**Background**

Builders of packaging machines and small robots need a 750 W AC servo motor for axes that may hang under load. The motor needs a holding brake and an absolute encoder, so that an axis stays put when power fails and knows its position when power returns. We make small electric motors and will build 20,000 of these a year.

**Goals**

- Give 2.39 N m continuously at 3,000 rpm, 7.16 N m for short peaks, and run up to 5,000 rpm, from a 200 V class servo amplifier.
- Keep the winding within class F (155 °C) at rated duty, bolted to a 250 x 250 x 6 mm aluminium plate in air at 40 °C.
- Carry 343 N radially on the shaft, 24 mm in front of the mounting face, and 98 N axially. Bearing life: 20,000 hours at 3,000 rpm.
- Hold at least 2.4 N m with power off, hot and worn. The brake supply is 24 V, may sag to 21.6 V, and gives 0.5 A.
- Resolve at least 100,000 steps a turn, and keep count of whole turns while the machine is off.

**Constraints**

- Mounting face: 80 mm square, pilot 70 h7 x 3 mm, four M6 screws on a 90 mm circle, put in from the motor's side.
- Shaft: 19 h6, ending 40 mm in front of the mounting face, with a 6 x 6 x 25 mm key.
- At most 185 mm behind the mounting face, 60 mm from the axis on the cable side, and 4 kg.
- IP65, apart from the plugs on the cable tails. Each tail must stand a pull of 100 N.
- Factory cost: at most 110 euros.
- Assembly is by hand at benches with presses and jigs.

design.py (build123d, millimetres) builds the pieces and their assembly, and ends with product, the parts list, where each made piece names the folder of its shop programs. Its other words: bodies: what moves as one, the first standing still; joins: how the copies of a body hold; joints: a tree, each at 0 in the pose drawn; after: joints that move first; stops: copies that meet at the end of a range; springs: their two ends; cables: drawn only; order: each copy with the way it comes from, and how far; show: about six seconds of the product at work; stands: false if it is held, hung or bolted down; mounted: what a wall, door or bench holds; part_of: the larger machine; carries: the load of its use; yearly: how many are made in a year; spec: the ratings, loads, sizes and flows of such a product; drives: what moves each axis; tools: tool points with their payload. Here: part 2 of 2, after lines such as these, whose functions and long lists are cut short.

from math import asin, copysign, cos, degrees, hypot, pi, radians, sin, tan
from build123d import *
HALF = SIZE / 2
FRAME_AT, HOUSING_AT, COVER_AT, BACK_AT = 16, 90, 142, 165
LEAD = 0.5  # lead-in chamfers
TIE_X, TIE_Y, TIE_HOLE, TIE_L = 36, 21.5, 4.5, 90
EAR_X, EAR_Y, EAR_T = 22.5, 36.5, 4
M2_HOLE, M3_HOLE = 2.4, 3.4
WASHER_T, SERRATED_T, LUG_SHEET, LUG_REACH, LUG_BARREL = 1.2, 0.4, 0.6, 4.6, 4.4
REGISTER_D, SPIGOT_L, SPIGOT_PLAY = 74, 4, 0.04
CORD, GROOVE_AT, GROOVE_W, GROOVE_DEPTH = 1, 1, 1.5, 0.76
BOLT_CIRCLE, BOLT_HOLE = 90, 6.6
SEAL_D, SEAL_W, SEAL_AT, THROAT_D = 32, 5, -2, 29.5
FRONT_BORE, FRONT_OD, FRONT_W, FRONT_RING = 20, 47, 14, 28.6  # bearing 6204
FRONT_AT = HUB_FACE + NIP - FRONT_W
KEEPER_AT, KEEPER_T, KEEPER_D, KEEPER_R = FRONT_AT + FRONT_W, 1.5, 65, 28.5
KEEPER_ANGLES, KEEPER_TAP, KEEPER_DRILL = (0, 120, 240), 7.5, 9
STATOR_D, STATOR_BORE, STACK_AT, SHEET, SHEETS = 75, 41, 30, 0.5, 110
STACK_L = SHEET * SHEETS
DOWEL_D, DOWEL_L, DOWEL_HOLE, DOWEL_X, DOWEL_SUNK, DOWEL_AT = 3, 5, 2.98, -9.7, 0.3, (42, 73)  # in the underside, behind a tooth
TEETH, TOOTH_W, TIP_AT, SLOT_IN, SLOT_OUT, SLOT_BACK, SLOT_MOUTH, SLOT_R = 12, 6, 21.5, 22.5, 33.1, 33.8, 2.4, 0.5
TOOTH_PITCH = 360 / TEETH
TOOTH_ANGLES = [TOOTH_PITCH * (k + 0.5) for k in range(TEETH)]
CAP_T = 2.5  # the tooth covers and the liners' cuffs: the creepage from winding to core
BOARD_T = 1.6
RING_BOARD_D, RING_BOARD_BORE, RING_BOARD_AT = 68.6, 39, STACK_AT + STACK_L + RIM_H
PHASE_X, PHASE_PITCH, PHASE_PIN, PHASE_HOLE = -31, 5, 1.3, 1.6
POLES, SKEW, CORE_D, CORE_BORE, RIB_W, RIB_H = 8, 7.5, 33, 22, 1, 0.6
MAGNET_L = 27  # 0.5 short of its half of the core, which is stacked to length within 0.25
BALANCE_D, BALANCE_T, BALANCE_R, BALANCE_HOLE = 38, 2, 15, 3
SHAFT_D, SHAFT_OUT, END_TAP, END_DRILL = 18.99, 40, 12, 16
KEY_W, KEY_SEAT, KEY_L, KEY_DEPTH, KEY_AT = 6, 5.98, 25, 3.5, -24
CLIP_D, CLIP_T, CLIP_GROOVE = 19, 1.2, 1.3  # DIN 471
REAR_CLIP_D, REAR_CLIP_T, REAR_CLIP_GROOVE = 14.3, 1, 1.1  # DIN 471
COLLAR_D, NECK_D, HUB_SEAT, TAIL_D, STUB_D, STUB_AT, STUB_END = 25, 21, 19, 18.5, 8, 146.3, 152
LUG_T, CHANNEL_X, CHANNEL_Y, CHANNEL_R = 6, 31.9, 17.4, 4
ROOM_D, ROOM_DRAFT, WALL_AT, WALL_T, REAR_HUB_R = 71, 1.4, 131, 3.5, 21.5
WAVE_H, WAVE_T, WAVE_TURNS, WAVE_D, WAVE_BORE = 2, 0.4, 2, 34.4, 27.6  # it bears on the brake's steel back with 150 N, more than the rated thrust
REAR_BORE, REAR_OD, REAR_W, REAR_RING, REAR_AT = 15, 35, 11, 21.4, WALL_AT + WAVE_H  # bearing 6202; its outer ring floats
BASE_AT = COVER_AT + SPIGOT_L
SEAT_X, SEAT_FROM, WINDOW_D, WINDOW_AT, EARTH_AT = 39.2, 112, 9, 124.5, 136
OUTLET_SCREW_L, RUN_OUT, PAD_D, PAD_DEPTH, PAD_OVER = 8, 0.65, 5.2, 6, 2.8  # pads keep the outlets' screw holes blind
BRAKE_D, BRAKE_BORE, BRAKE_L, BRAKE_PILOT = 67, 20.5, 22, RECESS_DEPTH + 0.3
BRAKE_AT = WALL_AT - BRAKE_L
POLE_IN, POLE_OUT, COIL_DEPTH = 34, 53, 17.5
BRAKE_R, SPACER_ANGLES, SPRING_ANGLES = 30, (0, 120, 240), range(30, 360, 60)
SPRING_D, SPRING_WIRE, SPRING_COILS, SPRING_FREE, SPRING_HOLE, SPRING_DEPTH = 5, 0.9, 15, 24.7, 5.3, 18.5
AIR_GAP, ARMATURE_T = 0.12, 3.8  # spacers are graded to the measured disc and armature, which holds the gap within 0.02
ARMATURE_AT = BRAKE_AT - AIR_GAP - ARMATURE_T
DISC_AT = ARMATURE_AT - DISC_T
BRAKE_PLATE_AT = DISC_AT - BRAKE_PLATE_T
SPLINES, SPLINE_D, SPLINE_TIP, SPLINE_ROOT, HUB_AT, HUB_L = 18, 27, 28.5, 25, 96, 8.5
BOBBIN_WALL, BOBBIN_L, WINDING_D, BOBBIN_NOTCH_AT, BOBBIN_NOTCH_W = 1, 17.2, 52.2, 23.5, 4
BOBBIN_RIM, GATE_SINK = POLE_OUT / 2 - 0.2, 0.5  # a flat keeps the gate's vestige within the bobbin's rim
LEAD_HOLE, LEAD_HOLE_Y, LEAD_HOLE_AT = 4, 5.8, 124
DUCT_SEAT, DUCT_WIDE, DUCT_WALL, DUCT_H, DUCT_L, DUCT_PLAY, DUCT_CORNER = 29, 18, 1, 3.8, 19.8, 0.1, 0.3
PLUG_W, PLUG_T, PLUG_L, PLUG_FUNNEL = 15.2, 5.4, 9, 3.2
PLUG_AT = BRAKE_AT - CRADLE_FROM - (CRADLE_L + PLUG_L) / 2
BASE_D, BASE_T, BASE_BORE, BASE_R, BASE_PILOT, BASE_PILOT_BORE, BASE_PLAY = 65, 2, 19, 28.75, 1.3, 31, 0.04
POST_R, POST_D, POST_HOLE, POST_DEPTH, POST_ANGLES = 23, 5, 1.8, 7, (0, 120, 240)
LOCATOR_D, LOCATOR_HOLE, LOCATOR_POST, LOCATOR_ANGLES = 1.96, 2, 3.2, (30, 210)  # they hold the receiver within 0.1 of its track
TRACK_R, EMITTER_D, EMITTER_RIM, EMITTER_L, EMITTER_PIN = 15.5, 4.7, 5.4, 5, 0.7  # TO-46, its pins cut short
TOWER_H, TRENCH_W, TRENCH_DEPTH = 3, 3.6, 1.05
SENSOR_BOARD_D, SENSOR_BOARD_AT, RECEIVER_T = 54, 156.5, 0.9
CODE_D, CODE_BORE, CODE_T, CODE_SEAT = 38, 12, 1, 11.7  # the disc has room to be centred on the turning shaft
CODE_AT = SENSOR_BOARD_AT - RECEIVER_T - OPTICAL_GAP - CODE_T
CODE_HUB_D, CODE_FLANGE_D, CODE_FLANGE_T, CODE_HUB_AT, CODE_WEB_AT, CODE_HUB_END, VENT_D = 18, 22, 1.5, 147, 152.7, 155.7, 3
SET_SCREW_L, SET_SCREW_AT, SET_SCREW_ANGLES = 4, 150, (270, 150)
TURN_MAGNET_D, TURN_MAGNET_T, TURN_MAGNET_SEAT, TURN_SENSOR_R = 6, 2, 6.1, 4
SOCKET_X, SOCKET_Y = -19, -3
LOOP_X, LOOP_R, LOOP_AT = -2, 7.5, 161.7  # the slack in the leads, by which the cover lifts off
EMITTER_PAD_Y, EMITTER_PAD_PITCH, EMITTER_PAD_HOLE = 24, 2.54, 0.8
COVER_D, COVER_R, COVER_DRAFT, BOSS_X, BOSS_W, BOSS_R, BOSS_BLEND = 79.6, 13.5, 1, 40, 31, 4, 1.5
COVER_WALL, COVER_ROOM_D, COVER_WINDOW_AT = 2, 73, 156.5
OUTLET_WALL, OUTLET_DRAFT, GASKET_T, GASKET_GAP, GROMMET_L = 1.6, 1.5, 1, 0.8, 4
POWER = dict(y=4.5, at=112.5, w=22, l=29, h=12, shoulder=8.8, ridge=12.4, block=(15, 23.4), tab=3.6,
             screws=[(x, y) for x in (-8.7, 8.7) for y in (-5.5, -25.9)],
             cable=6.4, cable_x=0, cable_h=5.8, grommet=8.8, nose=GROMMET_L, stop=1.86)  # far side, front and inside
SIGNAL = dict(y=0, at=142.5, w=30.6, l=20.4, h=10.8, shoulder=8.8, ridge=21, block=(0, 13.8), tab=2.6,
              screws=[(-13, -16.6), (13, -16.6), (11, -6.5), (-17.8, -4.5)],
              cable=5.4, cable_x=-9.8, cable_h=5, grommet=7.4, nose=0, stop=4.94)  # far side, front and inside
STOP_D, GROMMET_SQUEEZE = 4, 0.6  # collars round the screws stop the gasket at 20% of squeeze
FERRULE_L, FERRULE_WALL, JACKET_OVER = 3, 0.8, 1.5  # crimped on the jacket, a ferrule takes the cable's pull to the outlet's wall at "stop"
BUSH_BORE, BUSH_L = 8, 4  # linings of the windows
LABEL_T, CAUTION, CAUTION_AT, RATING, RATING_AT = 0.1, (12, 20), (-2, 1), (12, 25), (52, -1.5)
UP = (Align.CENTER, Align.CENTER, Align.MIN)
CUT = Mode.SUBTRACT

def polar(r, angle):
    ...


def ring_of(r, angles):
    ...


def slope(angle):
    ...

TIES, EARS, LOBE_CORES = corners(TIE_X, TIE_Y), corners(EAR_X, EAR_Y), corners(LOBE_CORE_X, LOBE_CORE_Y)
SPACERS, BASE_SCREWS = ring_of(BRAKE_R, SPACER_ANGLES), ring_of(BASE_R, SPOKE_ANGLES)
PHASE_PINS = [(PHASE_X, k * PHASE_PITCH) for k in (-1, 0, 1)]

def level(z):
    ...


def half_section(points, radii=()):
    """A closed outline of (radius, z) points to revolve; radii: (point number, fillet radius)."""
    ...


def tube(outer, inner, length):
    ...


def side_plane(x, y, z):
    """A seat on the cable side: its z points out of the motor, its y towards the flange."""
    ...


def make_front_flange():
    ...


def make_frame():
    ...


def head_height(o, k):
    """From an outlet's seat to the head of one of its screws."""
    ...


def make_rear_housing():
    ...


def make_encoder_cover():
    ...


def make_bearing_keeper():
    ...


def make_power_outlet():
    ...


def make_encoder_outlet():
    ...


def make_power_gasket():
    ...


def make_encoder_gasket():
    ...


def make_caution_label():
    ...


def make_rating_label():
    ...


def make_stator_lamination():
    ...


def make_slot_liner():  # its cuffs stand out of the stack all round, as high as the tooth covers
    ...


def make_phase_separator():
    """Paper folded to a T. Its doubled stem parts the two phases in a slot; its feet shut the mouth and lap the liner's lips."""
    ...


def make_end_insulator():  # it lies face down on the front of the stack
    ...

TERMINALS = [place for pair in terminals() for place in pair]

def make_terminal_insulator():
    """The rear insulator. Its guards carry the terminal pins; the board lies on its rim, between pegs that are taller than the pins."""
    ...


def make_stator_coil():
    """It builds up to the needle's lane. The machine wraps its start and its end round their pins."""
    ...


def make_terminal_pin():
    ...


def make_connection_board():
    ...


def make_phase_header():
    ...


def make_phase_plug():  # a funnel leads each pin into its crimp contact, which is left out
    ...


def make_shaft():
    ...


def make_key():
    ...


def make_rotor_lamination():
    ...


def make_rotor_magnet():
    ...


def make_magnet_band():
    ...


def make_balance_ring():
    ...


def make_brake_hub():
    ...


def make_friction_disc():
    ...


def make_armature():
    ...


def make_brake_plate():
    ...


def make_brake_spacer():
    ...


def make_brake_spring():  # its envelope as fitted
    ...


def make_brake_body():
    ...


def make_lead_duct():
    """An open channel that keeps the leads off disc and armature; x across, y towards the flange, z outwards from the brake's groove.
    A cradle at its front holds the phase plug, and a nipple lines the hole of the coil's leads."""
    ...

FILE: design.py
def make_brake_bobbin():
    bore, rim, w = POLE_IN / 2 + 0.1, BOBBIN_RIM, BOBBIN_WALL
    with BuildPart() as bobbin:
        revolve(half_section([(bore, 0), (rim, 0), (rim, w - 0.15), (bore + w + 0.15, w + 0.15), (bore + w + 0.15, BOBBIN_L - w - 0.15),
                              (rim, BOBBIN_L - w + 0.15), (rim, BOBBIN_L), (bore + 0.15, BOBBIN_L)]), Axis.Z)
        with BuildSketch(level(BOBBIN_L)):  # the leads lie in this notch while the coil goes into its pocket
            with Locations((BOBBIN_NOTCH_AT, 0)):
                RectangleRounded(2 * BOBBIN_NOTCH_W, BOBBIN_NOTCH_W, 1, align=(Align.MIN, Align.CENTER))
        extrude(amount=-2 * w, mode=CUT)
        with BuildSketch():  # a flat along both flanges, against which the gate is trimmed; it has draft both ways
            flat, fall = rim - GATE_SINK, rim * slope(1)
            Polygon((-rim, flat - fall), (0, flat), (rim, flat - fall), (rim, POLE_OUT), (-rim, POLE_OUT), align=None)
        extrude(amount=BOBBIN_L, mode=CUT)
    return bobbin.part


def make_brake_coil():
    return tube(WINDING_D, POLE_IN + 2 * BOBBIN_WALL + 0.5, BOBBIN_L - 2 * BOBBIN_WALL - 0.3)


# ================================================================ Encoder

def make_encoder_base():
    top, pilot = SENSOR_BOARD_AT - BASE_AT, (REAR_OD - BASE_PLAY) / 2
    with BuildPart() as base:
        with BuildSketch():
            Circle(BASE_D / 2)
            Circle(BASE_BORE / 2, mode=CUT)
            with Locations(*BASE_SCREWS):
                Circle(M3_HOLE / 2, mode=CUT)
        extrude(amount=BASE_T)
        revolve(half_section([(BASE_PILOT_BORE / 2, 0), (pilot, 0), (pilot, 0.3 - BASE_PILOT), (pilot - 0.3, -BASE_PILOT),
                              (BASE_PILOT_BORE / 2 + 0.1, -BASE_PILOT)]), Axis.Z)  # it centres the base in the bearing's bore
        with BuildSketch(level(BASE_T)):
            with Locations(*ring_of(POST_R, POST_ANGLES)):
                Circle(POST_D / 2 + 0.15)
        extrude(amount=top - BASE_T, taper=1)
        with BuildSketch(level(top)):
            with Locations(*ring_of(POST_R, POST_ANGLES)):
                Circle(POST_HOLE / 2)
        extrude(amount=-POST_DEPTH, taper=0.5, mode=CUT)
        post, peg, tip = LOCATOR_POST / 2, LOCATOR_D / 2, top + BOARD_T + LEAD
        with BuildPart(mode=Mode.PRIVATE) as locator:
            revolve(half_section([(0, BASE_T), (post + 0.15, BASE_T), (post, top), (peg, top), (peg, tip - LEAD), (peg - 0.3, tip), (0, tip)]), Axis.Z)
        with Locations(*ring_of(POST_R, LOCATOR_ANGLES)):
            add(locator.part)
        with BuildSketch(level(BASE_T)):  # the emitter's cup, and a trench for its leads
            with Locations((0, TRACK_R)):
                Circle(EMITTER_RIM / 2 + 1.4)
        extrude(amount=TOWER_H, taper=1)
        with BuildSketch(level(BASE_T)):
            with Locations((0, TRACK_R)):
                Circle(EMITTER_RIM / 2 + 0.1)
        extrude(amount=TOWER_H, taper=-1, mode=CUT)
        with BuildSketch(level(BASE_T - TRENCH_DEPTH)):
            with Locations((0, TRACK_R - 1)):
                RectangleRounded(TRENCH_W, EMITTER_PAD_Y - TRACK_R + 1, 0.5, align=(Align.CENTER, Align.MIN))
        extrude(amount=TRENCH_DEPTH + TOWER_H, taper=-1, mode=CUT)
    return base.part


def code_hub_outline():
    """The outside of the encoder's hub from its front, and from its rear the magnet's seat, the vent and the bore."""
    seat, end, web = (station - CODE_HUB_AT for station in (CODE_AT, CODE_HUB_END, CODE_WEB_AT))
    r, flange, floor = CODE_HUB_D / 2, CODE_FLANGE_D / 2, end - TURN_MAGNET_T
    outside = [(r - 0.3, 0), (r, 0.3), (r, seat - CODE_FLANGE_T), (flange, seat - CODE_FLANGE_T), (flange, seat),
               (CODE_SEAT / 2, seat), (CODE_SEAT / 2, end - 0.3), (CODE_SEAT / 2 - 0.3, end)]
    inside = [(TURN_MAGNET_SEAT / 2, end), (TURN_MAGNET_SEAT / 2, floor), (VENT_D / 2, floor), (VENT_D / 2, web),
              (STUB_D / 2, web), (STUB_D / 2, 0.3), (STUB_D / 2 + 0.3, 0)]
    return outside, inside


def make_encoder_hub():
    outside, inside = code_hub_outline()
    with BuildPart() as hub:
        revolve(half_section(outside + inside), Axis.Z)
        for angle in SET_SCREW_ANGLES:
            with BuildSketch(Plane((0, 0, SET_SCREW_AT - CODE_HUB_AT), z_dir=polar(1, angle))):
                Circle(3 / 2)
            extrude(amount=CODE_HUB_D, mode=CUT)
    return hub.part


def make_turn_magnet():
    with BuildPart() as magnet:
        Cylinder(TURN_MAGNET_D / 2, TURN_MAGNET_T, align=UP)
        chamfer(magnet.edges().filter_by(GeomType.CIRCLE), 0.2)
    return magnet.part


def make_code_disc():
    return tube(CODE_D, CODE_BORE, CODE_T)


def make_encoder_board():
    with BuildPart() as board:
        with BuildSketch():
            Circle(SENSOR_BOARD_D / 2)
            with Locations(*ring_of(POST_R, LOCATOR_ANGLES)):
                Circle(LOCATOR_HOLE / 2, mode=CUT)
            with Locations(*ring_of(POST_R, POST_ANGLES)):
                Circle(M2_HOLE / 2, mode=CUT)
            with Locations((0, EMITTER_PAD_Y)):
                with GridLocations(EMITTER_PAD_PITCH, 0, 2, 1):
                    Circle(EMITTER_PAD_HOLE / 2, mode=CUT)
        extrude(amount=BOARD_T)
    return board.part


def make_emitter():
    with BuildPart() as emitter:
        Cylinder(EMITTER_D / 2, EMITTER_L, align=UP)
        fillet(emitter.edges().sort_by(Axis.Z)[-1], 1.2)
        Cylinder(EMITTER_RIM / 2, 0.3, align=UP)
        with BuildSketch():
            with GridLocations(EMITTER_PAD_PITCH, 0, 2, 1):
                Circle(0.45 / 2)
        extrude(amount=-EMITTER_PIN)
    return emitter.part


def make_receiver():
    with BuildPart() as chip:
        Box(5, 5, RECEIVER_T, align=(Align.CENTER, Align.CENTER, Align.MAX))
    return chip.part


def make_board_socket():  # JST SH pattern, six ways; the mouth faces -x
    with BuildPart() as socket:
        Box(4.3, 8, 2.9, align=UP)
        with Locations((-0.65, 0, 0.4)):
            Box(3, 7.1, 2.1, align=UP, mode=CUT)
    return socket.part


def make_board_plug():
    with BuildPart() as plug:
        with Locations((-0.65, 0, 0.45)):
            Box(3, 7, 2, align=UP)
        with Locations((-3.15, 0, 0.05)):
            Box(2, 8, 2.8, align=UP)
    return plug.part


# ================================================================ Standard parts

def screw(d, length, head, radii=()):
    """A screw from its head's (radius, z) outline; the shank points to -z."""
    tip = 0.12 * d
    with BuildPart() as piece:
        revolve(half_section([(0, head[-1][1]), *head[::-1], (d / 2, head[0][1]), (d / 2, tip - length), (d / 2 - tip, -length), (0, -length)], radii), Axis.Z)
    return piece.part


def socket_screw(d, length, head, key, depth):
    with BuildPart() as piece:
        add(screw(d, length, head))
        with BuildSketch(level(head[-1][1])):
            RegularPolygon(key / 2, 6, major_radius=False)
        extrude(amount=-depth, mode=CUT)
    return piece.part


def pan_screw(d, length, across, high):
    with BuildPart() as piece:
        add(screw(d, length, [(across / 2, 0), (across / 2, high)], [(1, 0.55 * high)]))
        for turn in (0, 90):
            with BuildSketch(Plane.XZ.rotated((0, 0, turn))):
                Polygon((-0.28 * across, high), (-0.1 * across, 0.25 * high), (0.1 * across, 0.25 * high), (0.28 * across, high), align=None)
            extrude(amount=0.07 * across, both=True, mode=CUT)
    return piece.part


def make_tie_screw():
    return socket_screw(4, TIE_L, [(3.5, 0), (3.5, 3.6), (3.1, 4)], 3, 2.2)


def make_brake_screw():
    return socket_screw(3, 8, [(2.75, 0), (2.75, 2.7), (2.45, 3)], 2.5, 1.65)


def make_hub_screw():
    with BuildPart() as piece:
        Cylinder(1.5, SET_SCREW_L, align=(Align.CENTER, Align.CENTER, Align.MAX))
        chamfer(piece.edges().sort_by(Axis.Z)[0], 0.36)
        with BuildSketch():
            RegularPolygon(0.75, 6, major_radius=False)
        extrude(amount=-1.56, mode=CUT)
    return piece.part


def make_stator_dowel():
    with BuildPart() as dowel:
        Cylinder(DOWEL_D / 2, DOWEL_L, align=UP)
        chamfer(dowel.edges().filter_by(GeomType.CIRCLE), 0.3)
    return dowel.part


def make_keeper_screw():
    return socket_screw(3, 8, [(2.85, 0), (2.85, 0.25), (2.3, 1.05), (1.3, 1.65)], 2, 1)


def make_plate_screw():
    return socket_screw(3, 16, [(1.51, -1.85), (3.36, 0)], 2, 1.1)


def make_cover_screw():
    return pan_screw(3, 10, 5.6, 2.4)


def make_base_screw():
    return pan_screw(3, 8, 5.6, 2.4)


def make_earth_screw():
    return pan_screw(3, 6, 5.6, 2.4)


def make_outlet_screw():
    return pan_screw(2, OUTLET_SCREW_L, 4, 1.6)


def make_board_screw():
    with BuildPart() as piece:
        add(pan_screw(2.2, 6.5, 4.2, 1.8))
        revolve(half_section([(0.2, -6.5), (1.2, -6.5), (1.2, -4.55)]), Axis.Z, mode=CUT)
    return piece.part


def make_spring_washer():  # DIN 7980, pressed flat
    with BuildPart() as washer:
        add(tube(7, 4.1, WASHER_T))
        Box(4, 0.4, WASHER_T, align=(Align.MIN, Align.CENTER, Align.MIN), mode=CUT)
    return washer.part


def make_earth_washer():  # DIN 6798, its teeth pressed flat
    return tube(6, 3.2, SERRATED_T)


def make_earth_lug():  # its barrel is bent up beside the screw
    with BuildPart() as lug:
        with BuildSketch():
            Circle(2.75)
            Rectangle(3, LUG_REACH + 1, align=(Align.CENTER, Align.MIN))
            Circle(1.6, mode=CUT)
        extrude(amount=LUG_SHEET)
        with Locations((0, LUG_REACH, 0)):
            Cylinder(1.4, LUG_BARREL, align=UP)
    return lug.part


def bearing_outer(d, ring, width):
    with BuildPart() as outer:
        add(tube(d, ring + 0.1, width))
        chamfer(outer.edges().filter_by(GeomType.CIRCLE).group_by(SortBy.RADIUS)[-1], 0.3)
        with Locations((0, 0, 0), (0, 0, width - 0.3)):  # the seals lie below the ring's faces
            add(tube(0.87 * d, ring, 0.3), mode=CUT)
    return outer.part


def make_front_bearing_inner():
    return tube(FRONT_RING, FRONT_BORE, FRONT_W)


def make_front_bearing_outer():
    return bearing_outer(FRONT_OD, FRONT_RING, FRONT_W)


def make_rear_bearing_inner():
    return tube(REAR_RING, REAR_BORE, REAR_W)


def make_rear_bearing_outer():
    return bearing_outer(REAR_OD, REAR_RING, REAR_W)


def make_wave_washer():  # three waves at their working height, drawn 0.1 into the ring and the brake that they press apart
    thick = WAVE_TURNS * WAVE_T  # its nested turns of flat wire lie on each other, and are drawn as one
    rise = WAVE_H + 0.2 - thick
    rims = [Edge.make_spline([Vector(*polar(d / 2, a), rise * (1 + cos(radians(3 * a))) / 2 - 0.1) for a in range(0, 360, 10)], periodic=True)
            for d in (WAVE_BORE, WAVE_D)]
    with BuildPart() as washer:
        extrude(Face.make_surface_from_curves(*rims), amount=thick, dir=(0, 0, 1))
    return washer.part


def circlip(groove, thick):
    with BuildPart() as clip:
        with BuildSketch():
            with Locations((0, -0.6)):
                Circle(groove / 2 + 2)
            with Locations((-2.2, groove / 2 + 1.7), (2.2, groove / 2 + 1.7)):
                Circle(2)
                Circle(1, mode=CUT)
            Circle(groove / 2, mode=CUT)
            Rectangle(1, groove, align=(Align.CENTER, Align.MIN), mode=CUT)
        extrude(amount=thick)
    return clip.part


def make_circlip():
    return circlip(CLIP_D, CLIP_T)


def make_rear_circlip():
    return circlip(REAR_CLIP_D, REAR_CLIP_T)


def make_shaft_seal():  # case and lips drawn with their oversize; steel insert and garter spring left out
    """Its open side and main lip face out of the motor, against water and a gearbox's oil; a second lip keeps grease behind the first."""
    r, lip = SEAL_D / 2 + 0.1, FRONT_BORE / 2 - 0.2
    with BuildPart() as seal:
        revolve(half_section([(lip + 0.1, 0), (r, 0), (r, SEAL_W), (r - 1.5, SEAL_W), (r - 1.5, 1.4), (lip + 2.2, 1.4),
                              (lip + 2.2, SEAL_W - 0.6), (lip + 0.8, SEAL_W - 0.6), (lip, SEAL_W - 1.5), (lip + 1.1, 1.4), (lip + 0.1, 0.4)]), Axis.Z)
    return seal.part


def o_ring(seat):
    with BuildPart() as ring:
        Torus((seat - 2 + CORD) / 2, CORD / 2)
    return ring.part


def make_register_o_ring():
    return o_ring(REGISTER_D)


def make_housing_o_ring():
    return o_ring(STATOR_D)


def grommet(o):
    return tube(o["grommet"] + GROMMET_SQUEEZE, o["cable"], GROMMET_L)


def make_power_grommet():
    return grommet(POWER)


def make_encoder_grommet():
    return grommet(SIGNAL)


def make_window_bush():
    return tube(WINDOW_D + 0.2, BUSH_BORE, BUSH_L)


def ferrule(o):  # as crimped; the six dents that bite into the jacket are left out
    return tube(o["cable"] + 2 * FERRULE_WALL, o["cable"], FERRULE_L)


def make_power_ferrule():
    return ferrule(POWER)


def make_encoder_ferrule():
    return ferrule(SIGNAL)


def cable_plug(columns, rows):
    """A Mini-Universal MATE-N-LOK plug on its 4.14 grid, with a latch; the cable comes in along z."""
    wide, high = 4.14 * columns + 1.4, 4.14 * rows + 1.4
    with BuildPart() as plug:
        Box(wide, high, 14, align=UP)
        with BuildSketch(level(14)):
            with GridLocations(4.14, 4.14, columns, rows):
                RectangleRounded(3.4, 3.4, 0.8)
                Circle(1, mode=CUT)
        extrude(amount=9)
        with BuildSketch(Plane.YZ):
            Polygon((high / 2, 8), (high / 2 + 2.6, 8), (high / 2 + 2.6, 20), (high / 2 + 0.6, 18), (high / 2 + 1.4, 17),
                    (high / 2 + 1.4, 11), (high / 2, 11), align=None)
        extrude(amount=2, both=True)
    return plug.part


def make_power_plug():
    return cable_plug(3, 2)


def make_encoder_plug():
    return cable_plug(3, 3)


# ================================================================ Assembly

MOTOR = Location((0, 0, HALF), (90, 0, 0))


def at(station, x=0, y=0, turn=0, flip=False):
    """A place in the motor. A flipped piece has its z towards the flange."""
    return MOTOR * Location((x, y, station), (0, 0, turn)) * Rot(180 if flip else 0, 0, 0)


def spot(x, y, station):
    return [x, -station, HALF + y]


POWER_SEAT = MOTOR * side_plane(SEAT_X, POWER["y"], POWER["at"]).location
SIGNAL_SEAT = MOTOR * side_plane(BOSS_X, SIGNAL["y"], SIGNAL["at"]).location
EARTH_SEAT = MOTOR * side_plane(SEAT_X, POWER["y"], EARTH_AT).location
BUSH_SEATS = [MOTOR * side_plane(x - BUSH_L, y, station).location
              for x, y, station in ((SEAT_X, POWER["y"], WINDOW_AT), (BOSS_X, SOCKET_Y, COVER_WINDOW_AT))]
DUCT_PLACE = MOTOR * side_plane(DUCT_SEAT, 0, BRAKE_AT).location
STACK_END, BOARD_TOP = STACK_AT + STACK_L, SENSOR_BOARD_AT + BOARD_T
RING_OFFSET = GROOVE_AT + GROOVE_W / 2

POWER_TAIL = [(-46, -95, 45), (-51, -63, 45), (-60, -40, 45), (-71, -26, 42), (-85, -18, 39), (-100, -17, 36), (-116, -23, 33),
              (-132, -34, 28), (-148, -47, 23), (-169, -58, 15), (-190, -68, 8), (-212, -78, 5)]
SIGNAL_TAIL = [(-48, -131, 30), (-55, -115, 33), (-61, -100, 36), (-67, -78, 37), (-74, -57, 35), (-83, -41, 32), (-96, -32, 29),
               (-110, -29, 26), (-127, -31, 21), (-151, -37, 14), (-173, -51, 6), (-187, -72, 4), (-196, -96, 7)]


def tail_end(tail, height):
    (x0, y0, _), (x1, y1, _) = tail[-2:]
    way = Vector(x1 - x0, y1 - y0).normalized()
    return Plane((x1, y1, height / 2), x_dir=Vector(0, 0, 1).cross(way), z_dir=way)


POWER_END, SIGNAL_END = tail_end(POWER_TAIL, 9.68), tail_end(SIGNAL_TAIL, 13.82)


def grommet_place(o):
    return Location((o["cable_x"], o["nose"], GASKET_GAP + o["cable_h"]), (90, 0, 0))


def ferrule_place(o):
    return grommet_place(o) * Pos(0, 0, o["nose"] + o["stop"])


def screw_places(seat, o):
    return [seat * Pos(x, y, head_height(o, k)) for k, (x, y) in enumerate(o["screws"])]


if __name__ == "__main__":
    stator_sheet, rotor_sheet, liner, coil = make_stator_lamination(), make_rotor_lamination(), make_slot_liner(), make_stator_coil()
    separator, magnet, balance_ring, register_ring = make_phase_separator(), make_rotor_magnet(), make_balance_ring(), make_register_o_ring()
    spring, spacer, washer, tie_screw = make_brake_spring(), make_brake_spacer(), make_spring_washer(), make_tie_screw()
    cover_screw, base_screw, board_screw, outlet_screw = make_cover_screw(), make_base_screw(), make_board_screw(), make_outlet_screw()
    keeper_screw, plate_screw, brake_screw = make_keeper_screw(), make_plate_screw(), make_brake_screw()
    window_bush, dowel, pin, hub_screw = make_window_bush(), make_stator_dowel(), make_terminal_pin(), make_hub_screw()
    assembly = Compound(children=[
        at(FRAME_AT) * make_frame(),  # Frame-1
        at(0) * make_front_flange(),  # Front flange-1
        at(HOUSING_AT) * make_rear_housing(),  # Rear housing-1
        at(COVER_AT) * make_encoder_cover(),  # Encoder cover-1

        *[at(HOUSING_AT + LUG_T, x, y, -60) * washer for x, y in TIES],  # Spring washer
        *[at(HOUSING_AT + LUG_T + WASHER_T, x, y) * tie_screw for x, y in TIES],  # Tie screw
        *[at(COVER_AT + EAR_T, x, y, 30) * cover_screw for x, y in EARS],  # Cover screw
        *[at(station + RING_OFFSET) * register_ring for station in (FRAME_AT, COVER_AT)],  # Register O-ring
        at(HOUSING_AT - RING_OFFSET) * make_housing_o_ring(),  # Housing O-ring-1
        at(BACK_AT, *CAUTION_AT) * make_caution_label(),  # Caution label-1
        at(RATING_AT[0], HALF, RATING_AT[1]) * Rot(0, 90, 0) * make_rating_label(),  # Rating label-1

        at(SEAL_AT + SEAL_W, flip=True) * make_shaft_seal(),  # Shaft seal-1
        at(FRONT_AT) * make_front_bearing_outer(),  # Front bearing outer-1
        at(FRONT_AT) * make_front_bearing_inner(),  # Front bearing inner-1
        at(KEEPER_AT) * make_bearing_keeper(),  # Bearing keeper-1
        *[at(KEEPER_AT + KEEPER_T, x, y) * keeper_screw for x, y in ring_of(KEEPER_R, KEEPER_ANGLES)],  # Keeper screw
        at(REAR_AT) * make_rear_bearing_outer(),  # Rear bearing outer-1
        at(REAR_AT) * make_rear_bearing_inner(),  # Rear bearing inner-1
        at(WALL_AT) * make_wave_washer(),  # Wave washer-1

        *[at(STACK_AT + k * SHEET) * stator_sheet for k in range(SHEETS)],  # Stator lamination
        *[at(STACK_AT, turn=k * TOOTH_PITCH) * liner for k in range(TEETH)],  # Slot liner
        *[at(STACK_AT, turn=k * TOOTH_PITCH) * separator for k in range(TEETH)],  # Phase separator
        *[Location(spot(DOWEL_X, DOWEL_SUNK - HALF, station)) * dowel for station in DOWEL_AT],  # Stator dowel
        at(STACK_AT, flip=True) * make_end_insulator(),  # End insulator-1
        at(STACK_END) * make_terminal_insulator(),  # Terminal insulator-1
        *[at(STACK_END + CAP_T, x, y, TOOTH_ANGLES[k // 2]) * pin for k, (x, y) in enumerate(TERMINALS)],  # Terminal pin
        *[at(STACK_AT + STACK_L / 2, turn=a) * coil for a in TOOTH_ANGLES],  # Stator coil
        at(RING_BOARD_AT) * make_connection_board(),  # Connection board-1
        at(RING_BOARD_AT + BOARD_T, PHASE_X) * make_phase_header(),  # Phase header-1

        at(0) * make_shaft(),  # Shaft-1
        Location(spot(0, SHAFT_D / 2 - KEY_DEPTH, KEY_AT), (0, 0, 90)) * make_key(),  # Key-1
        at(FRONT_AT - CLIP_T) * make_circlip(),  # Circlip-1
        at(REAR_AT + REAR_W) * make_rear_circlip(),  # Rear circlip-1
        *[at(station) * balance_ring for station in (STACK_AT - BALANCE_T, STACK_END)],  # Balance ring
        *[at(STACK_AT + k * SHEET, turn=SKEW * (2 * k // SHEETS)) * rotor_sheet for k in range(SHEETS)],  # Rotor lamination
        *[at(STACK_AT + row * (STACK_L - MAGNET_L), turn=row * SKEW + k * 360 / POLES) * magnet for row in (0, 1) for k in range(POLES)],  # Rotor magnet
        at(STACK_AT) * make_magnet_band(),  # Magnet band-1

        at(HUB_AT) * make_brake_hub(),  # Brake hub-1
        at(DISC_AT) * make_friction_disc(),  # Friction disc-1
        at(BRAKE_PLATE_AT) * make_brake_plate(),  # Brake plate-1
        at(ARMATURE_AT) * make_armature(),  # Armature-1
        at(BRAKE_AT) * make_brake_body(),  # Brake body-1
        at(BRAKE_AT + COIL_DEPTH - BOBBIN_L, turn=180 - degrees(asin(LEAD_HOLE_Y / (POLE_OUT / 2)))) * make_brake_bobbin(),  # Brake bobbin-1
        at(BRAKE_AT + COIL_DEPTH - BOBBIN_L + BOBBIN_WALL + 0.15) * make_brake_coil(),  # Brake coil-1
        DUCT_PLACE * make_lead_duct(),  # Lead duct-1
        at(PLUG_AT, PHASE_X) * make_phase_plug(),  # Phase plug-1
        *[at(BRAKE_AT - AIR_GAP, x, y) * spring for x, y in ring_of(BRAKE_R, SPRING_ANGLES)],  # Brake spring
        *[at(DISC_AT, x, y) * spacer for x, y in SPACERS],  # Brake spacer
        *[at(BRAKE_PLATE_AT + 0.04, x, y, flip=True) * plate_screw for x, y in SPACERS],  # Plate screw
        *[at(WALL_AT + WALL_T, x, y) * brake_screw for x, y in SPACERS],  # Brake screw

        at(BASE_AT) * make_encoder_base(),  # Encoder base-1
        *[at(BASE_AT + BASE_T, x, y) * base_screw for x, y in BASE_SCREWS],  # Base screw
        at(BASE_AT + BASE_T, 0, TRACK_R) * make_emitter(),  # Emitter-1
        at(CODE_HUB_AT) * make_encoder_hub(),  # Encoder hub-1
        at(CODE_AT) * make_code_disc(),  # Code disc-1
        *[at(SET_SCREW_AT, *polar(STUB_D / 2 - 0.01 + SET_SCREW_L, a), a) * Rot(0, 90, 0) * hub_screw for a in SET_SCREW_ANGLES],  # Hub screw
        at(CODE_HUB_END - TURN_MAGNET_T) * make_turn_magnet(),  # Turn magnet-1
        at(SENSOR_BOARD_AT) * make_encoder_board(),  # Encoder board-1
        at(SENSOR_BOARD_AT, 0, TRACK_R) * make_receiver(),  # Receiver-1
        at(BOARD_TOP, SOCKET_X, SOCKET_Y) * make_board_socket(),  # Board socket-1
        at(BOARD_TOP, SOCKET_X, SOCKET_Y) * make_board_plug(),  # Board plug-1
        *[at(BOARD_TOP, x, y) * board_screw for x, y in ring_of(POST_R, POST_ANGLES)],  # Board screw

        *[seat * window_bush for seat in BUSH_SEATS],  # Window bush
        EARTH_SEAT * make_earth_lug(),  # Earth lug-1
        EARTH_SEAT * Pos(0, 0, LUG_SHEET) * make_earth_washer(),  # Earth washer-1
        EARTH_SEAT * Pos(0, 0, LUG_SHEET + SERRATED_T) * make_earth_screw(),  # Earth screw-1
        POWER_SEAT * make_power_gasket(),  # Power gasket-1
        POWER_SEAT * Pos(0, 0, GASKET_GAP) * make_power_outlet(),  # Power outlet-1
        POWER_SEAT * grommet_place(POWER) * make_power_grommet(),  # Power grommet-1
        POWER_SEAT * ferrule_place(POWER) * make_power_ferrule(),  # Power ferrule-1
        SIGNAL_SEAT * make_encoder_gasket(),  # Encoder gasket-1
        SIGNAL_SEAT * Pos(0, 0, GASKET_GAP) * make_encoder_outlet(),  # Encoder outlet-1
        SIGNAL_SEAT * grommet_place(SIGNAL) * make_encoder_grommet(),  # Encoder grommet-1
        SIGNAL_SEAT * ferrule_place(SIGNAL) * make_encoder_ferrule(),  # Encoder ferrule-1
        *[place * outlet_screw for place in screw_places(POWER_SEAT, POWER) + screw_places(SIGNAL_SEAT, SIGNAL)],  # Outlet screw
        POWER_END.location * make_power_plug(),  # Power plug-1
        SIGNAL_END.location * make_encoder_plug(),  # Encoder plug-1
    ])


# ================================================================ Product

def copies(name, count):
    return [f"{name}-{k + 1}" for k in range(count)]


def made(name, material, finish, **more):
    return name, {"folder": name.lower().replace(" ", "_"), "material": material, "finish": finish, **more}


def bought(name, what, **more):
    return name, {"bought": what, **more}


def put(names, way, travel):
    return {"put": [names] if isinstance(names, str) else names, "from": way, "travel": travel}


def wound(name):
    return {"put": [name], "in_place": "wound"}


def cable(d, finish, points):
    """points: (place, direction) pairs on the motor's body."""
    return {"d": d, "finish": finish, "through": [["stator", list(p), list(Vector(*way).normalized())] for p, way in points]}


def outwards(angle):
    x, z = polar(1, angle)
    return [x, 0, z]


FRONT, REAR, OUT, IN, TOP, UNDER = [0, 1, 0], [0, -1, 0], [-1, 0, 0], [1, 0, 0], [0, 0, 1], [0, 0, -1]
JACKET_X, JACKET_AT = -(SEAT_X + GASKET_GAP + POWER["cable_h"]), POWER["at"] + POWER["stop"] + FERRULE_L + JACKET_OVER
SIGNAL_X, SIGNAL_AT = -(BOSS_X + GASKET_GAP + SIGNAL["cable_h"]), SIGNAL["at"] + SIGNAL["stop"] + FERRULE_L + JACKET_OVER


def tail(o, seat, points, end):
    """A jacket's way, from inside its outlet through ferrule and grommet and along its points to the plug."""
    start, mouth = (seat * ferrule_place(o) * Pos(0, 0, FERRULE_L + JACKET_OVER)).position, (seat * grommet_place(o)).position
    line = [mouth, *map(Vector, points[:-1]), end.origin]
    return [(start, FRONT), (mouth, FRONT), *[(b, c - a) for a, b, c in zip(line, line[1:], line[2:])], (end.origin, end.z_dir)]


POWER_WAY, SIGNAL_WAY = tail(POWER, POWER_SEAT, POWER_TAIL, POWER_END), tail(SIGNAL, SIGNAL_SEAT, SIGNAL_TAIL, SIGNAL_END)


def core(d, colour, points, jacket):
    """A lead from its terminal to the end of a jacket, and on inside that to the plug."""
    aside = Vector(points[-1][0]) - jacket[0][0]
    sections = [Plane(place, x_dir=Vector(way).cross(Vector(TOP)), z_dir=way) for place, way in jacket[1:]]
    return cable(d, colour, points + [(s.from_local_coords((aside.X, -aside.Z)), s.z_dir) for s in sections])


def backwards(points):
    return [(place, -Vector(way)) for place, way in reversed(points)]


def bend(x, y, station, r, start):
    """A lead's turn towards the flange, about that centre; at 0 degrees it runs to the rear, at 90 outwards."""
    return [(spot(x + c, y, station + s), (-s, -c, 0)) for c, s in ring_of(r, range(start, 181, 30))]


def phase_lead(pin, y, colour):
    """From the phase plug along the duct, and through the window into the jacket."""
    r = (PHASE_X - JACKET_X) / 2
    return core(1.6, colour, [(spot(*pin, PLUG_AT + PLUG_L), REAR), *bend(PHASE_X - r, y, JACKET_AT, r, 0)], POWER_WAY)


def earth_lead(r=4.6, side=3.4):
    """A whole turn of slack makes it the last core to come under strain."""
    x, station, angles = -SEAT_X - r - 1, EARTH_AT - LUG_REACH - r, range(0, 451, 45)
    coil = [(spot(x - c, POWER["y"] + side * min(1, 2 - a / 225), station + s), (s, -c, 0)) for a, (c, s) in zip(angles, ring_of(r, angles))]
    return core(1.5, "green plastic", backwards([(spot(JACKET_X - 1.6, POWER["y"] + 0.8, JACKET_AT), REAR), *coil,
                                                 (spot(-SEAT_X - LUG_BARREL, POWER["y"], EARTH_AT - LUG_REACH), IN)]), POWER_WAY)


def brake_lead(shift, colour):
    y, r = LEAD_HOLE_Y + shift, LEAD_HOLE_AT - JACKET_AT
    return core(1.1, colour, [(spot(-(WINDING_D ** 2 / 4 - y ** 2) ** 0.5, y, LEAD_HOLE_AT), OUT), (spot(-BRAKE_D / 2, y, LEAD_HOLE_AT), OUT),
                              *bend(JACKET_X + 1.4 + r, y - 1, JACKET_AT, r, 90)], POWER_WAY)


def half_loop(x, r, station, start):
    """Half a turn of the slack that lies over the encoder's board."""
    return [(spot(x + c, SOCKET_Y + LOOP_R + s, station), (-s, 0, c)) for c, s in ring_of(r, range(start, start + 181, 45))]


def signal_lead(k, colour):
    shift, mouth = 2.5 - k, SOCKET_X - 4.15
    x0, y0 = polar(1.3, 60 * k)
    inside = [(spot(SIGNAL_X + x0, SIGNAL["cable_x"] + y0, SIGNAL_AT), REAR),
              (spot(SIGNAL_X + x0 + 0.6, SIGNAL["cable_x"] + y0 + 2.8, SIGNAL_AT + 2.2), (0.4, -0.4, 0.8)),
              (spot(1 - BOSS_X, SOCKET_Y + 0.8 * shift, COVER_WINDOW_AT + 1.5), IN), (spot(mouth - 1, SOCKET_Y + shift, LOOP_AT), IN),
              *half_loop(LOOP_X, LOOP_R - shift, LOOP_AT, -90), *half_loop(mouth, LOOP_R - shift, BOARD_TOP + 1.2, 90)]
    return core(0.8, colour, backwards(inside), SIGNAL_WAY)


def emitter_lead(x, colour):
    low = BASE_AT + BASE_T - EMITTER_PIN
    return cable(0.6, colour, [(spot(x, TRACK_R, low), TOP), (spot(x, EMITTER_PAD_Y - 3, low), TOP),
                               (spot(x, EMITTER_PAD_Y, low + 3), REAR), (spot(x, EMITTER_PAD_Y, SENSOR_BOARD_AT), REAR)])


STATOR_SHEETS, ROTOR_SHEETS = copies("Stator lamination", SHEETS), copies("Rotor lamination", SHEETS)
COILS, LINERS, MAGNETS = copies("Stator coil", TEETH), copies("Slot liner", TEETH), copies("Rotor magnet", 2 * POLES)
SEPARATORS, PINS, DOWELS = copies("Phase separator", TEETH), copies("Terminal pin", 2 * TEETH), copies("Stator dowel", 2)
OUTLET_SCREWS, HUB_SCREWS = copies("Outlet screw", 8), copies("Hub screw", 2)
RUBBER, PLATED = "black rubber", "zinc steel"

product = {
    "name": "AC servo motor, 750 W, with brake and absolute encoder",
    "yearly": 20000,
    # The housing runs above 100 C in rated duty: all rubber is FKM, and the parts inside are made for 125 C or more.
    "pieces": dict([
        made("Frame", "aluminium 6063-T6", "#2b2c2f paint"),
        made("Front flange", "aluminium A380", "aluminium"),
        made("Rear housing", "aluminium A380", "aluminium"),
        made("Encoder cover", "aluminium A380", "aluminium"),
        made("Bearing keeper", "galvanised steel DX51D", PLATED),
        made("Stator lamination", "electrical steel M400-50A", "steel"),
        made("End insulator", "PPS-GF40", "black plastic"),
        made("Terminal insulator", "PPS-GF40", "black plastic"),
        made("Connection board", "FR4", "green"),
        made("Shaft", "steel C45", "steel"),
        made("Rotor lamination", "electrical steel M400-50A", "steel"),
        made("Balance ring", "brass C260", "brass"),
        made("Brake hub", "sintered steel", "steel"),
        made("Friction disc", "bakelite", "#5b4630 plastic"),  # a phenolic friction compound
        made("Brake plate", "mild steel S235", "steel"),
        made("Armature", "mild steel S235", "steel"),
        made("Brake body", "sintered steel", "steel"),  # carbon-free soft iron powder
        made("Brake bobbin", "PBT-GF30 V0", "white plastic"),
        made("Brake spring", "spring steel", "steel"),
        made("Brake spacer", "sintered steel", "steel"),
        made("Lead duct", "PBT-GF30 V0", "white plastic"),
        made("Encoder base", "PPS-GF40", "black plastic"),
        made("Encoder hub", "aluminium 6061-T6", "aluminium"),
        made("Encoder board", "FR4", "green"),
        made("Power outlet", "PBT-GF30 V0", "#222225 plastic"),
        made("Encoder outlet", "PBT-GF30 V0", "#222225 plastic"),
        made("Power gasket", "rubber FKM", RUBBER),
        made("Encoder gasket", "rubber FKM", RUBBER),
        made("Caution label", "PET", "#c9bb62 plastic"),
        made("Rating label", "PET", "#c4cbd8 plastic"),
        # Wire and cord are bought on the reel and wound here; each winding is drawn as one solid
        bought("Stator coil", "enamelled copper winding wire 0.75 mm, class F, 38 turns", material="copper", finish="copper", grams=22),
        bought("Brake coil", "enamelled copper winding wire 0.26 mm, class F, 1280 turns, 24 V 9.9 W", material="copper", finish="copper", grams=86),
        bought("Slot liner", "aramid slot insulation paper 0.25 mm", material="card", finish="#e8dfc0 plastic", grams=0.5, flexible=True),
        bought("Phase separator", "aramid slot insulation paper 0.25 mm, creased", material="card", finish="#e8dfc0 plastic", grams=0.45, flexible=True),
        bought("Terminal pin", "tinned bronze terminal pin, 0.8 square x 8", material="phosphor bronze", finish="tin", grams=0.05),
        bought("Phase header", "blind-mate pin header, 3 ways, 5 mm pitch, 320 V 12 A, 150 C", material="PPS-GF40", finish="black plastic", grams=0.5),
        bought("Phase plug", "blind-mate crimp socket plug, 3 ways, 5 mm pitch, 320 V 12 A, 150 C", material="PPS-GF40", finish="white plastic", grams=1.2),
        bought("Stator dowel", f"ISO2338 {DOWEL_D}x{DOWEL_L}"),
        bought("Rotor magnet", "NdFeB N42UH arc magnet, nickel plated", material="steel", finish="nickel", grams=6.6),
        bought("Turn magnet", "NdFeB N35SH disc magnet 6 x 2, magnetised across its diameter", material="steel", finish="nickel", grams=0.4),
        bought("Magnet band", "aramid filament cord, wound wet with epoxy", material="fabric", finish="#c8a93c plastic", grams=2.4),
        # Both bearings are sealed, C3, with grease for 150 C; balls and cage are left out
        bought("Front bearing outer", "BEARING 6204"),
        bought("Front bearing inner", "BEARING 6204"),
        bought("Rear bearing outer", "BEARING 6202"),
        bought("Rear bearing inner", "BEARING 6202"),
        bought("Wave washer", "bearing preload wave spring washer for a 35 mm bore, 2 nested turns of 3.4 x 0.4, 3.7 mm free, 150 N at 2 mm",
               material="spring steel", finish="blackened steel", grams=2.1, flexible=True),
        bought("Circlip", "DIN 471 circlip 20 x 1.2", material="spring steel", finish="blackened steel", grams=1.3, flexible=True),
        bought("Rear circlip", "DIN 471 circlip 15 x 1", material="spring steel", finish="blackened steel", grams=0.7, flexible=True),
        bought("Key", "DIN 6885 A parallel key 6 x 6 x 25", material="steel C45", finish="steel", grams=6.7),
        bought("Shaft seal", "radial shaft double-lip seal TC 20 x 32 x 5, FKM, greased", material="rubber FKM", finish=RUBBER, grams=4),
        bought("Register O-ring", f"ORING {REGISTER_D - 2}x{CORD}", material="rubber FKM"),
        bought("Housing O-ring", f"ORING {STATOR_D - 2}x{CORD}", material="rubber FKM"),
        bought("Power grommet", "FKM cable grommet for 6.4 mm cable", material="rubber FKM", finish=RUBBER, grams=0.2),
        bought("Encoder grommet", "FKM cable grommet for 5.4 mm cable", material="rubber FKM", finish=RUBBER, grams=0.2),
        bought("Window bush", "FKM cable bush for a 9 mm hole", material="rubber FKM", finish=RUBBER, grams=0.1),
        bought("Power ferrule", "strain-relief crimp ferrule for 6.4 mm cable, 200 N pull", material="brass C260", finish="tin", grams=0.5),
        bought("Encoder ferrule", "strain-relief crimp ferrule for 5.4 mm cable, 150 N pull", material="brass C260", finish="tin", grams=0.4),
        bought("Code disc", "chrome-on-glass encoder code disc 38 x 12 x 1, 17 bit", material="glass", finish="clear", grams=2.6),
        bought("Emitter", "collimated infrared LED 850 nm, 1.4 V 20 mA 0.03 W, TO-46, 125 C", material="steel", finish="gold", grams=0.3),
        bought("Receiver", "optical encoder sensor chip, 17 bit, SPI, gap 0.2 to 0.7 mm, 3.3 V 20 mA, QFN32, 125 C", material="PC", finish="black plastic", grams=0.1),
        bought("Board socket", "side-entry board socket, SH pattern, 6 ways, 1 A, 125 C", material="PPS-GF40", finish="white plastic", grams=0.1),
        bought("Board plug", "keyed crimp plug, SH pattern, 6 ways, 1 A, 125 C", material="PPS-GF40", finish="white plastic", grams=0.1),
        bought("Power plug", "Mini-Universal MATE-N-LOK keyed plug, 6 ways, 600 V 9.5 A", material="PA6", finish="white plastic", grams=3),
        bought("Encoder plug", "Mini-Universal MATE-N-LOK keyed plug, 9 ways", material="PA6", finish="white plastic", grams=4),
        bought("Earth lug", "crimp ring terminal M3, 0.75 mm2", material="copper", finish="tin", grams=0.4),
        bought("Earth washer", "DIN 6798 A serrated lock washer M3", material="spring steel", finish=PLATED, grams=0.06),
        bought("Spring washer", "DIN 7980 spring lock washer M4", material="spring steel", finish=PLATED, grams=0.3),
        bought("Tie screw", f"ISO4762 M4x{TIE_L}", finish=PLATED),
        bought("Brake screw", "ISO4762 M3x8"),
        bought("Hub screw", f"ISO4026 M3x{SET_SCREW_L}"),
        bought("Keeper screw", "ISO7380 M3x8"),
        bought("Plate screw", "ISO10642 M3x16"),
        bought("Cover screw", "ISO7045 M3x10", finish=PLATED),
        bought("Base screw", "ISO7045 M3x8"),
        bought("Earth screw", "ISO7045 M3x6"),
        bought("Outlet screw", "ISO7045 M2x8", finish=PLATED),
        bought("Board screw", "TAPPING 2.2x6.5"),
    ]),
    "bodies": {
        "stator": ["Frame-1"],
        # The friction disc also floats along its splines, by the brake's air gap at most
        "rotor": ["Shaft-1", "Key-1", "Circlip-1", "Rear circlip-1", "Front bearing inner-1", "Rear bearing inner-1", *copies("Balance ring", 2),
                  *ROTOR_SHEETS, *MAGNETS, "Magnet band-1", "Brake hub-1", "Friction disc-1", "Encoder hub-1", "Code disc-1", "Turn magnet-1", *HUB_SCREWS],
        "armature": ["Armature-1"],
    },
    "joins": [
        # The stator's sheets are welded into a stack along their six grooves, wound, and dipped in varnish. The stack is coated with
        # epoxy for 180 C, and the frame is shrunk on at 140 C; here each sheet is joined to the frame by itself
        *[[sheet, "Frame-1", how] for sheet in STATOR_SHEETS for how in ("press", "glue")],
        *[[dowel_copy, "Frame-1", "press"] for dowel_copy in DOWELS],
        # The rotor's sheets go on as one interlocked stack, over the knurl and between the two rings; here one by one
        *[[sheet, "Shaft-1", "press"] for sheet in ROTOR_SHEETS + copies("Balance ring", 2)],
        *[[pin_copy, piece, how] for k, pin_copy in enumerate(PINS)
          for piece, how in (("Terminal insulator-1", "press"), (COILS[k // 2], "solder"), ("Connection board-1", "solder"))],
        *[[coil, cap, "tie"] for coil in COILS for cap in ("End insulator-1", "Terminal insulator-1")],
        # The varnish bonds the separators, and the board to the insulator's rim.
        *[[separator_copy, liner_copy, "glue"] for separator_copy, liner_copy in zip(SEPARATORS, LINERS)],
        ["Connection board-1", "Terminal insulator-1", "glue"], ["Phase header-1", "Connection board-1", "solder"],
        ["Phase plug-1", "Phase header-1", "press"], ["Lead duct-1", "Brake body-1", "glue"],
        # One epoxy bonds the magnets to core, end rings and band; of the core, each names only one sheet that it clings to
        *[[magnet, ROTOR_SHEETS[(k // POLES) * SHEETS // 2 + SHEETS // 4], "magnet"] for k, magnet in enumerate(MAGNETS)],
        *[[magnet, f"Balance ring-{k // POLES + 1}", "glue"] for k, magnet in enumerate(MAGNETS)],
        *[["Magnet band-1", magnet, "glue"] for magnet in MAGNETS],
        ["Key-1", "Shaft-1", "press"], ["Brake hub-1", "Shaft-1", "press"],
        ["Front bearing inner-1", "Shaft-1", "press"], ["Rear bearing inner-1", "Shaft-1", "press"],
        ["Shaft seal-1", "Front flange-1", "press"],
        ["Brake coil-1", "Brake bobbin-1", "tie"], ["Brake bobbin-1", "Brake body-1", "glue"],
        ["Code disc-1", "Encoder hub-1", "glue"], ["Turn magnet-1", "Encoder hub-1", "glue"], ["Emitter-1", "Encoder base-1", "glue"],
        ["Receiver-1", "Encoder board-1", "solder"], ["Board socket-1", "Encoder board-1", "solder"],
        ["Board plug-1", "Board socket-1", "press"],  # a friction lock, which fingers undo
        ["Power grommet-1", "Power outlet-1", "press"], ["Encoder grommet-1", "Encoder outlet-1", "press"],
        ["Window bush-1", "Rear housing-1", "press"], ["Window bush-2", "Encoder cover-1", "press"],
        ["Caution label-1", "Encoder cover-1", "glue"], ["Rating label-1", "Frame-1", "glue"],
        # Medium thread locker holds each machine screw that has no lock washer.
        *[[screw_copy, piece, "glue"] for screws, piece in (
            (HUB_SCREWS, "Encoder hub-1"), (copies("Keeper screw", 3), "Front flange-1"),
            (copies("Plate screw", 3) + copies("Brake screw", 3), "Brake body-1"),
            (copies("Base screw", 3) + copies("Cover screw", 4) + OUTLET_SCREWS[:4], "Rear housing-1"),
            (OUTLET_SCREWS[4:], "Encoder cover-1")) for screw_copy in screws],
    ],
    "joints": [
        {"name": "shaft", "type": "hinge", "on": "stator", "moves": "rotor", "at": spot(0, 0, FRONT_AT), "axis": FRONT, "after": {"brake": AIR_GAP}},
        # The springs shut the brake with 235 N, and its coil opens it. At 135 C and 21.6 V the coil has 329 ampere-turns, and pulls
        # that much across 0.28: more than twice the new gap.
        {"name": "brake", "type": "slide", "on": "stator", "moves": "armature", "at": spot(0, 0, ARMATURE_AT), "axis": REAR, "range": [0, AIR_GAP]},
    ],
    "stops": [{"joint": "brake", "at": 0, "between": ["Armature-1", "Friction disc-1"]},
              {"joint": "brake", "at": AIR_GAP, "between": ["Armature-1", "Brake body-1"]}],
    "springs": [{"copy": f"Brake spring-{k + 1}", "from": ["stator", spot(x, y, BRAKE_AT + SPRING_DEPTH)], "to": ["armature", spot(x, y, BRAKE_AT - AIR_GAP)]}
                for k, (x, y) in enumerate(ring_of(BRAKE_R, SPRING_ANGLES))],
    "drives": [{"joint": "shaft", "by": ["Stator coil-1", "Rotor magnet-1"], "rated": 2.39, "peak": 7.16, "speed": 30000, "brake": True}],
    "tools": [{"on": "Shaft-1", "at": spot(0, 0, KEY_AT), "payload_kg": 35}],  # the rated radial load of 343 N, as a weight
    # Rails. The amplifier with its mains fuses and overload trip, the brake's fused supply, relay and clamp diodes, and the stop
    # button stand in the machine's cabinet.
    #   Phases U, V, W: amplifier, 200 V, 4.6 A rated and 14.5 A for seconds; power plug 1 to 3, 0.75 mm2, along the lead duct to the
    #     phase plug, and by the header and the connection board to the 12 coils.
    #   Earth: power plug 4, 0.75 mm2, to the lug on its own locked screw in the rear housing; bare faces and screws carry it on.
    #   Brake: 24 V, 0.41 A from the relay; power plug 5 and 6, 0.3 mm2, to the brake coil.
    #   Encoder: 5 V, 0.1 A from the amplifier, a 3.6 V battery and an RS-485 pair; encoder plug to the board's socket. Receiver, emitter (13 mA)
    #     and line driver run on the 5 V alone; the battery feeds only the sleeping controller and the two turn sensors, about 6 uA.
    #     Each supply comes in through a diode, against swapped leads, and a TVS array guards the pair.
    #   The stop button takes away the phases and the 24 V, and the springs close the brake.
    # All cores are insulated with ETFE for 150 C, and both jackets are made for 125 C.
    # The encoder's cores run within a braid that ends on the plug's seventh way; braid and crimp contacts are left out
    "cables": [
        cable(POWER["cable"], RUBBER, POWER_WAY), cable(SIGNAL["cable"], RUBBER, SIGNAL_WAY),
        *[phase_lead(place, y, f"{colour} plastic") for place, y, colour in zip(PHASE_PINS, (2.9, 4.5, 6.1), ("red", "white", "black"))],
        earth_lead(), brake_lead(-0.6, "blue plastic"), brake_lead(0.6, "yellow plastic"),
        *[signal_lead(k, f"{colour} plastic") for k, colour in enumerate(("red", "black", "blue", "white", "brown", "grey"))],
        emitter_lead(-EMITTER_PAD_PITCH / 2, "red plastic"), emitter_lead(EMITTER_PAD_PITCH / 2, "black plastic"),
    ],
    "order": [
        {"group": "frame", "steps": [{"put": ["Frame-1"]}, put(DOWELS, UNDER, 8)]}, {"put": ["@frame"]},
        {"group": "terminals", "steps": [{"put": ["Terminal insulator-1"]}, put(PINS, REAR, 8)]},
        {"group": "ring board", "steps": [{"put": ["Connection board-1"]}, put("Phase header-1", REAR, 8)]},
        {"group": "stator", "steps": [
            *[put(sheet, REAR, 5) for sheet in STATOR_SHEETS], put(LINERS, REAR, 65), put("End insulator-1", FRONT, 10), put("@terminals", REAR, 10),
            *map(wound, COILS), put(SEPARATORS, FRONT, 75), put("@ring board", REAR, 10)]},
        put("@stator", REAR, 75),
        {"group": "rotor", "steps": [
            {"put": ["Shaft-1"]}, put("Balance ring-1", REAR, 130), *[put(sheet, REAR, 130) for sheet in ROTOR_SHEETS],
            put("Balance ring-2", REAR, 70), *[put(magnet, outwards(k * 360 / POLES + SKEW * (k // POLES)), 10) for k, magnet in enumerate(MAGNETS)],
            wound("Magnet band-1"), put("Brake hub-1", REAR, 60)]},
        {"group": "front end", "steps": [
            {"put": ["Front flange-1"]}, put(["Front bearing outer-1", "Front bearing inner-1"], REAR, 20), put("Bearing keeper-1", REAR, 10),
            put(copies("Keeper screw", 3), REAR, 12), put("Register O-ring-1", REAR, 10), put("@rotor", REAR, 70),
            put("Circlip-1", FRONT, 50)]},
        put("@front end", FRONT, 140),
        {"group": "brake coil", "steps": [{"put": ["Brake bobbin-1"]}, wound("Brake coil-1")]},
        {"group": "brake", "steps": [
            {"put": ["Brake body-1"]}, put("@brake coil", FRONT, 20), put(copies("Brake spring", 6), FRONT, 22), put(copies("Brake spacer", 3), FRONT, 10),
            put("Armature-1", FRONT, 12), put("Friction disc-1", FRONT, 10), put("Brake plate-1", FRONT, 10), put(copies("Plate screw", 3), FRONT, 20),
            put("Lead duct-1", OUT, 12), put("Phase plug-1", OUT, 10)]},
        # On the bench the five leads go through the bushed window of the empty housing; they are drawn on as the brake follows, and lie in the duct.
        {"group": "rear end", "steps": [
            {"put": ["Rear housing-1"]}, put("Window bush-1", OUT, 8), put("@brake", FRONT, 50), put(copies("Brake screw", 3), REAR, 25),
            put("Housing O-ring-1", FRONT, 10), put("Register O-ring-2", REAR, 10)]},
        put("@rear end", REAR, 70),  # on guide rods in the tie holes, with 24 V on the brake: the disc finds the splines, and the plug the header
        put(copies("Spring washer", 4), REAR, 55), put(copies("Tie screw", 4), REAR, 145),
        # The shaft stands on an anvil with its bare front end while the rear bearing is pressed on, so the front bearing's balls take no load.
        put("Wave washer-1", REAR, 25), put(["Rear bearing outer-1", "Rear bearing inner-1"], REAR, 25), put("Rear circlip-1", REAR, 12),
        put("Shaft seal-1", FRONT, 50),  # a sleeve takes the seal over keyseat and shoulder
        {"group": "encoder base", "steps": [{"put": ["Encoder base-1"]}, put("Emitter-1", REAR, 12)]},
        put("@encoder base", REAR, 12), put(copies("Base screw", 3), REAR, 20),
        # A gauge on the three posts holds the hub at the height of the optical gap, and the set screws lock it there.
        {"group": "code hub", "steps": [{"put": ["Encoder hub-1"]}, put("Turn magnet-1", REAR, 5)]},
        put("@code hub", REAR, 20), *[put(screw_copy, outwards(a), 8) for screw_copy, a in zip(HUB_SCREWS, SET_SCREW_ANGLES)],
        # The shaft turns under a camera, the disc is nudged until its track runs true within 0.004 (0.9 minutes of arc), and UV light sets
        # the adhesive. The angle of the rotor's U axis is later stored in the controller.
        put("Code disc-1", REAR, 10),
        {"group": "encoder board", "steps": [{"put": ["Encoder board-1"]}, put("Receiver-1", FRONT, 5), put("Board socket-1", REAR, 5)]},
        put("@encoder board", REAR, 10), put(copies("Board screw", 3), REAR, 12),
        # Each cable is pushed through its grommet and out of the open outlet, takes its ferrule there, and is drawn back against the wall.
        {"group": "encoder outlet", "steps": [{"put": ["Encoder outlet-1"]}, put("Encoder grommet-1", FRONT, 8), put("Encoder ferrule-1", IN, 12)]},
        {"group": "cover", "steps": [
            {"put": ["Encoder cover-1"]}, put("Window bush-2", OUT, 8), put("Encoder gasket-1", OUT, 10), put("@encoder outlet", OUT, 15),
            put(OUTLET_SCREWS[4:], OUT, 20)]},
        # The board's plug goes in beside the lifted cover, on the slack of its leads.
        put("Board plug-1", OUT, 10), put("@cover", REAR, 25), put(copies("Cover screw", 4), REAR, 30),
        put("Earth lug-1", OUT, 10), put("Earth washer-1", OUT, 10), put("Earth screw-1", OUT, 12),

        # The power cable's jacket is slid over the motor's own leads; its ferrule grips jacket and cores together, and the contacts go into the plug last.
        {"group": "power outlet", "steps": [{"put": ["Power outlet-1"]}, put("Power grommet-1", FRONT, 8), put("Power ferrule-1", IN, 12)]},
        put("Power gasket-1", OUT, 10), put("@power outlet", OUT, 15), put(OUTLET_SCREWS[:4], OUT, 20),
        put(["Power plug-1", "Encoder plug-1"], TOP, 20),
        put("Key-1", TOP, 10), put("Caution label-1", REAR, 5), put("Rating label-1", IN, 5),
    ],
    "show": [{"move": {"brake": AIR_GAP}, "seconds": 0.4}, {"move": {"shaft": 90}, "seconds": 0.7}, {"move": {"shaft": -90}, "seconds": 0.9},
             {"move": {"shaft": 1080}, "seconds": 2.6}, {"move": {"shaft": 720}, "seconds": 1}, {"move": {"brake": 0}, "seconds": 0.4}],
    "carries": [{"on": ["Shaft-1"], "newtons": 343}],
    "stands": False,
    "mounted": ["Front flange-1"],
    "part_of": "machine or robot axis",
    "spec": {
        "grams": 3400,  # an estimate for this frame with its brake
        "volts": 200, "watts": 750,  # the amplifier's class, and the power at the shaft
        "ip": 65,  # the motor alone; its two plugs are open
        "mates": [["Front flange-1", f"PCD {BOLT_CIRCLE}"]],
        "loads": [{"on": "Shaft-1", "newtons": 343, "way": [0, 0, -1], "at": spot(0, 0, KEY_AT)},
                  {"on": "Shaft-1", "newtons": 98, "way": REAR, "at": spot(0, 0, -SHAFT_OUT)},
                  {"joint": "shaft", "newton_metres": 7.16}],
    },
}
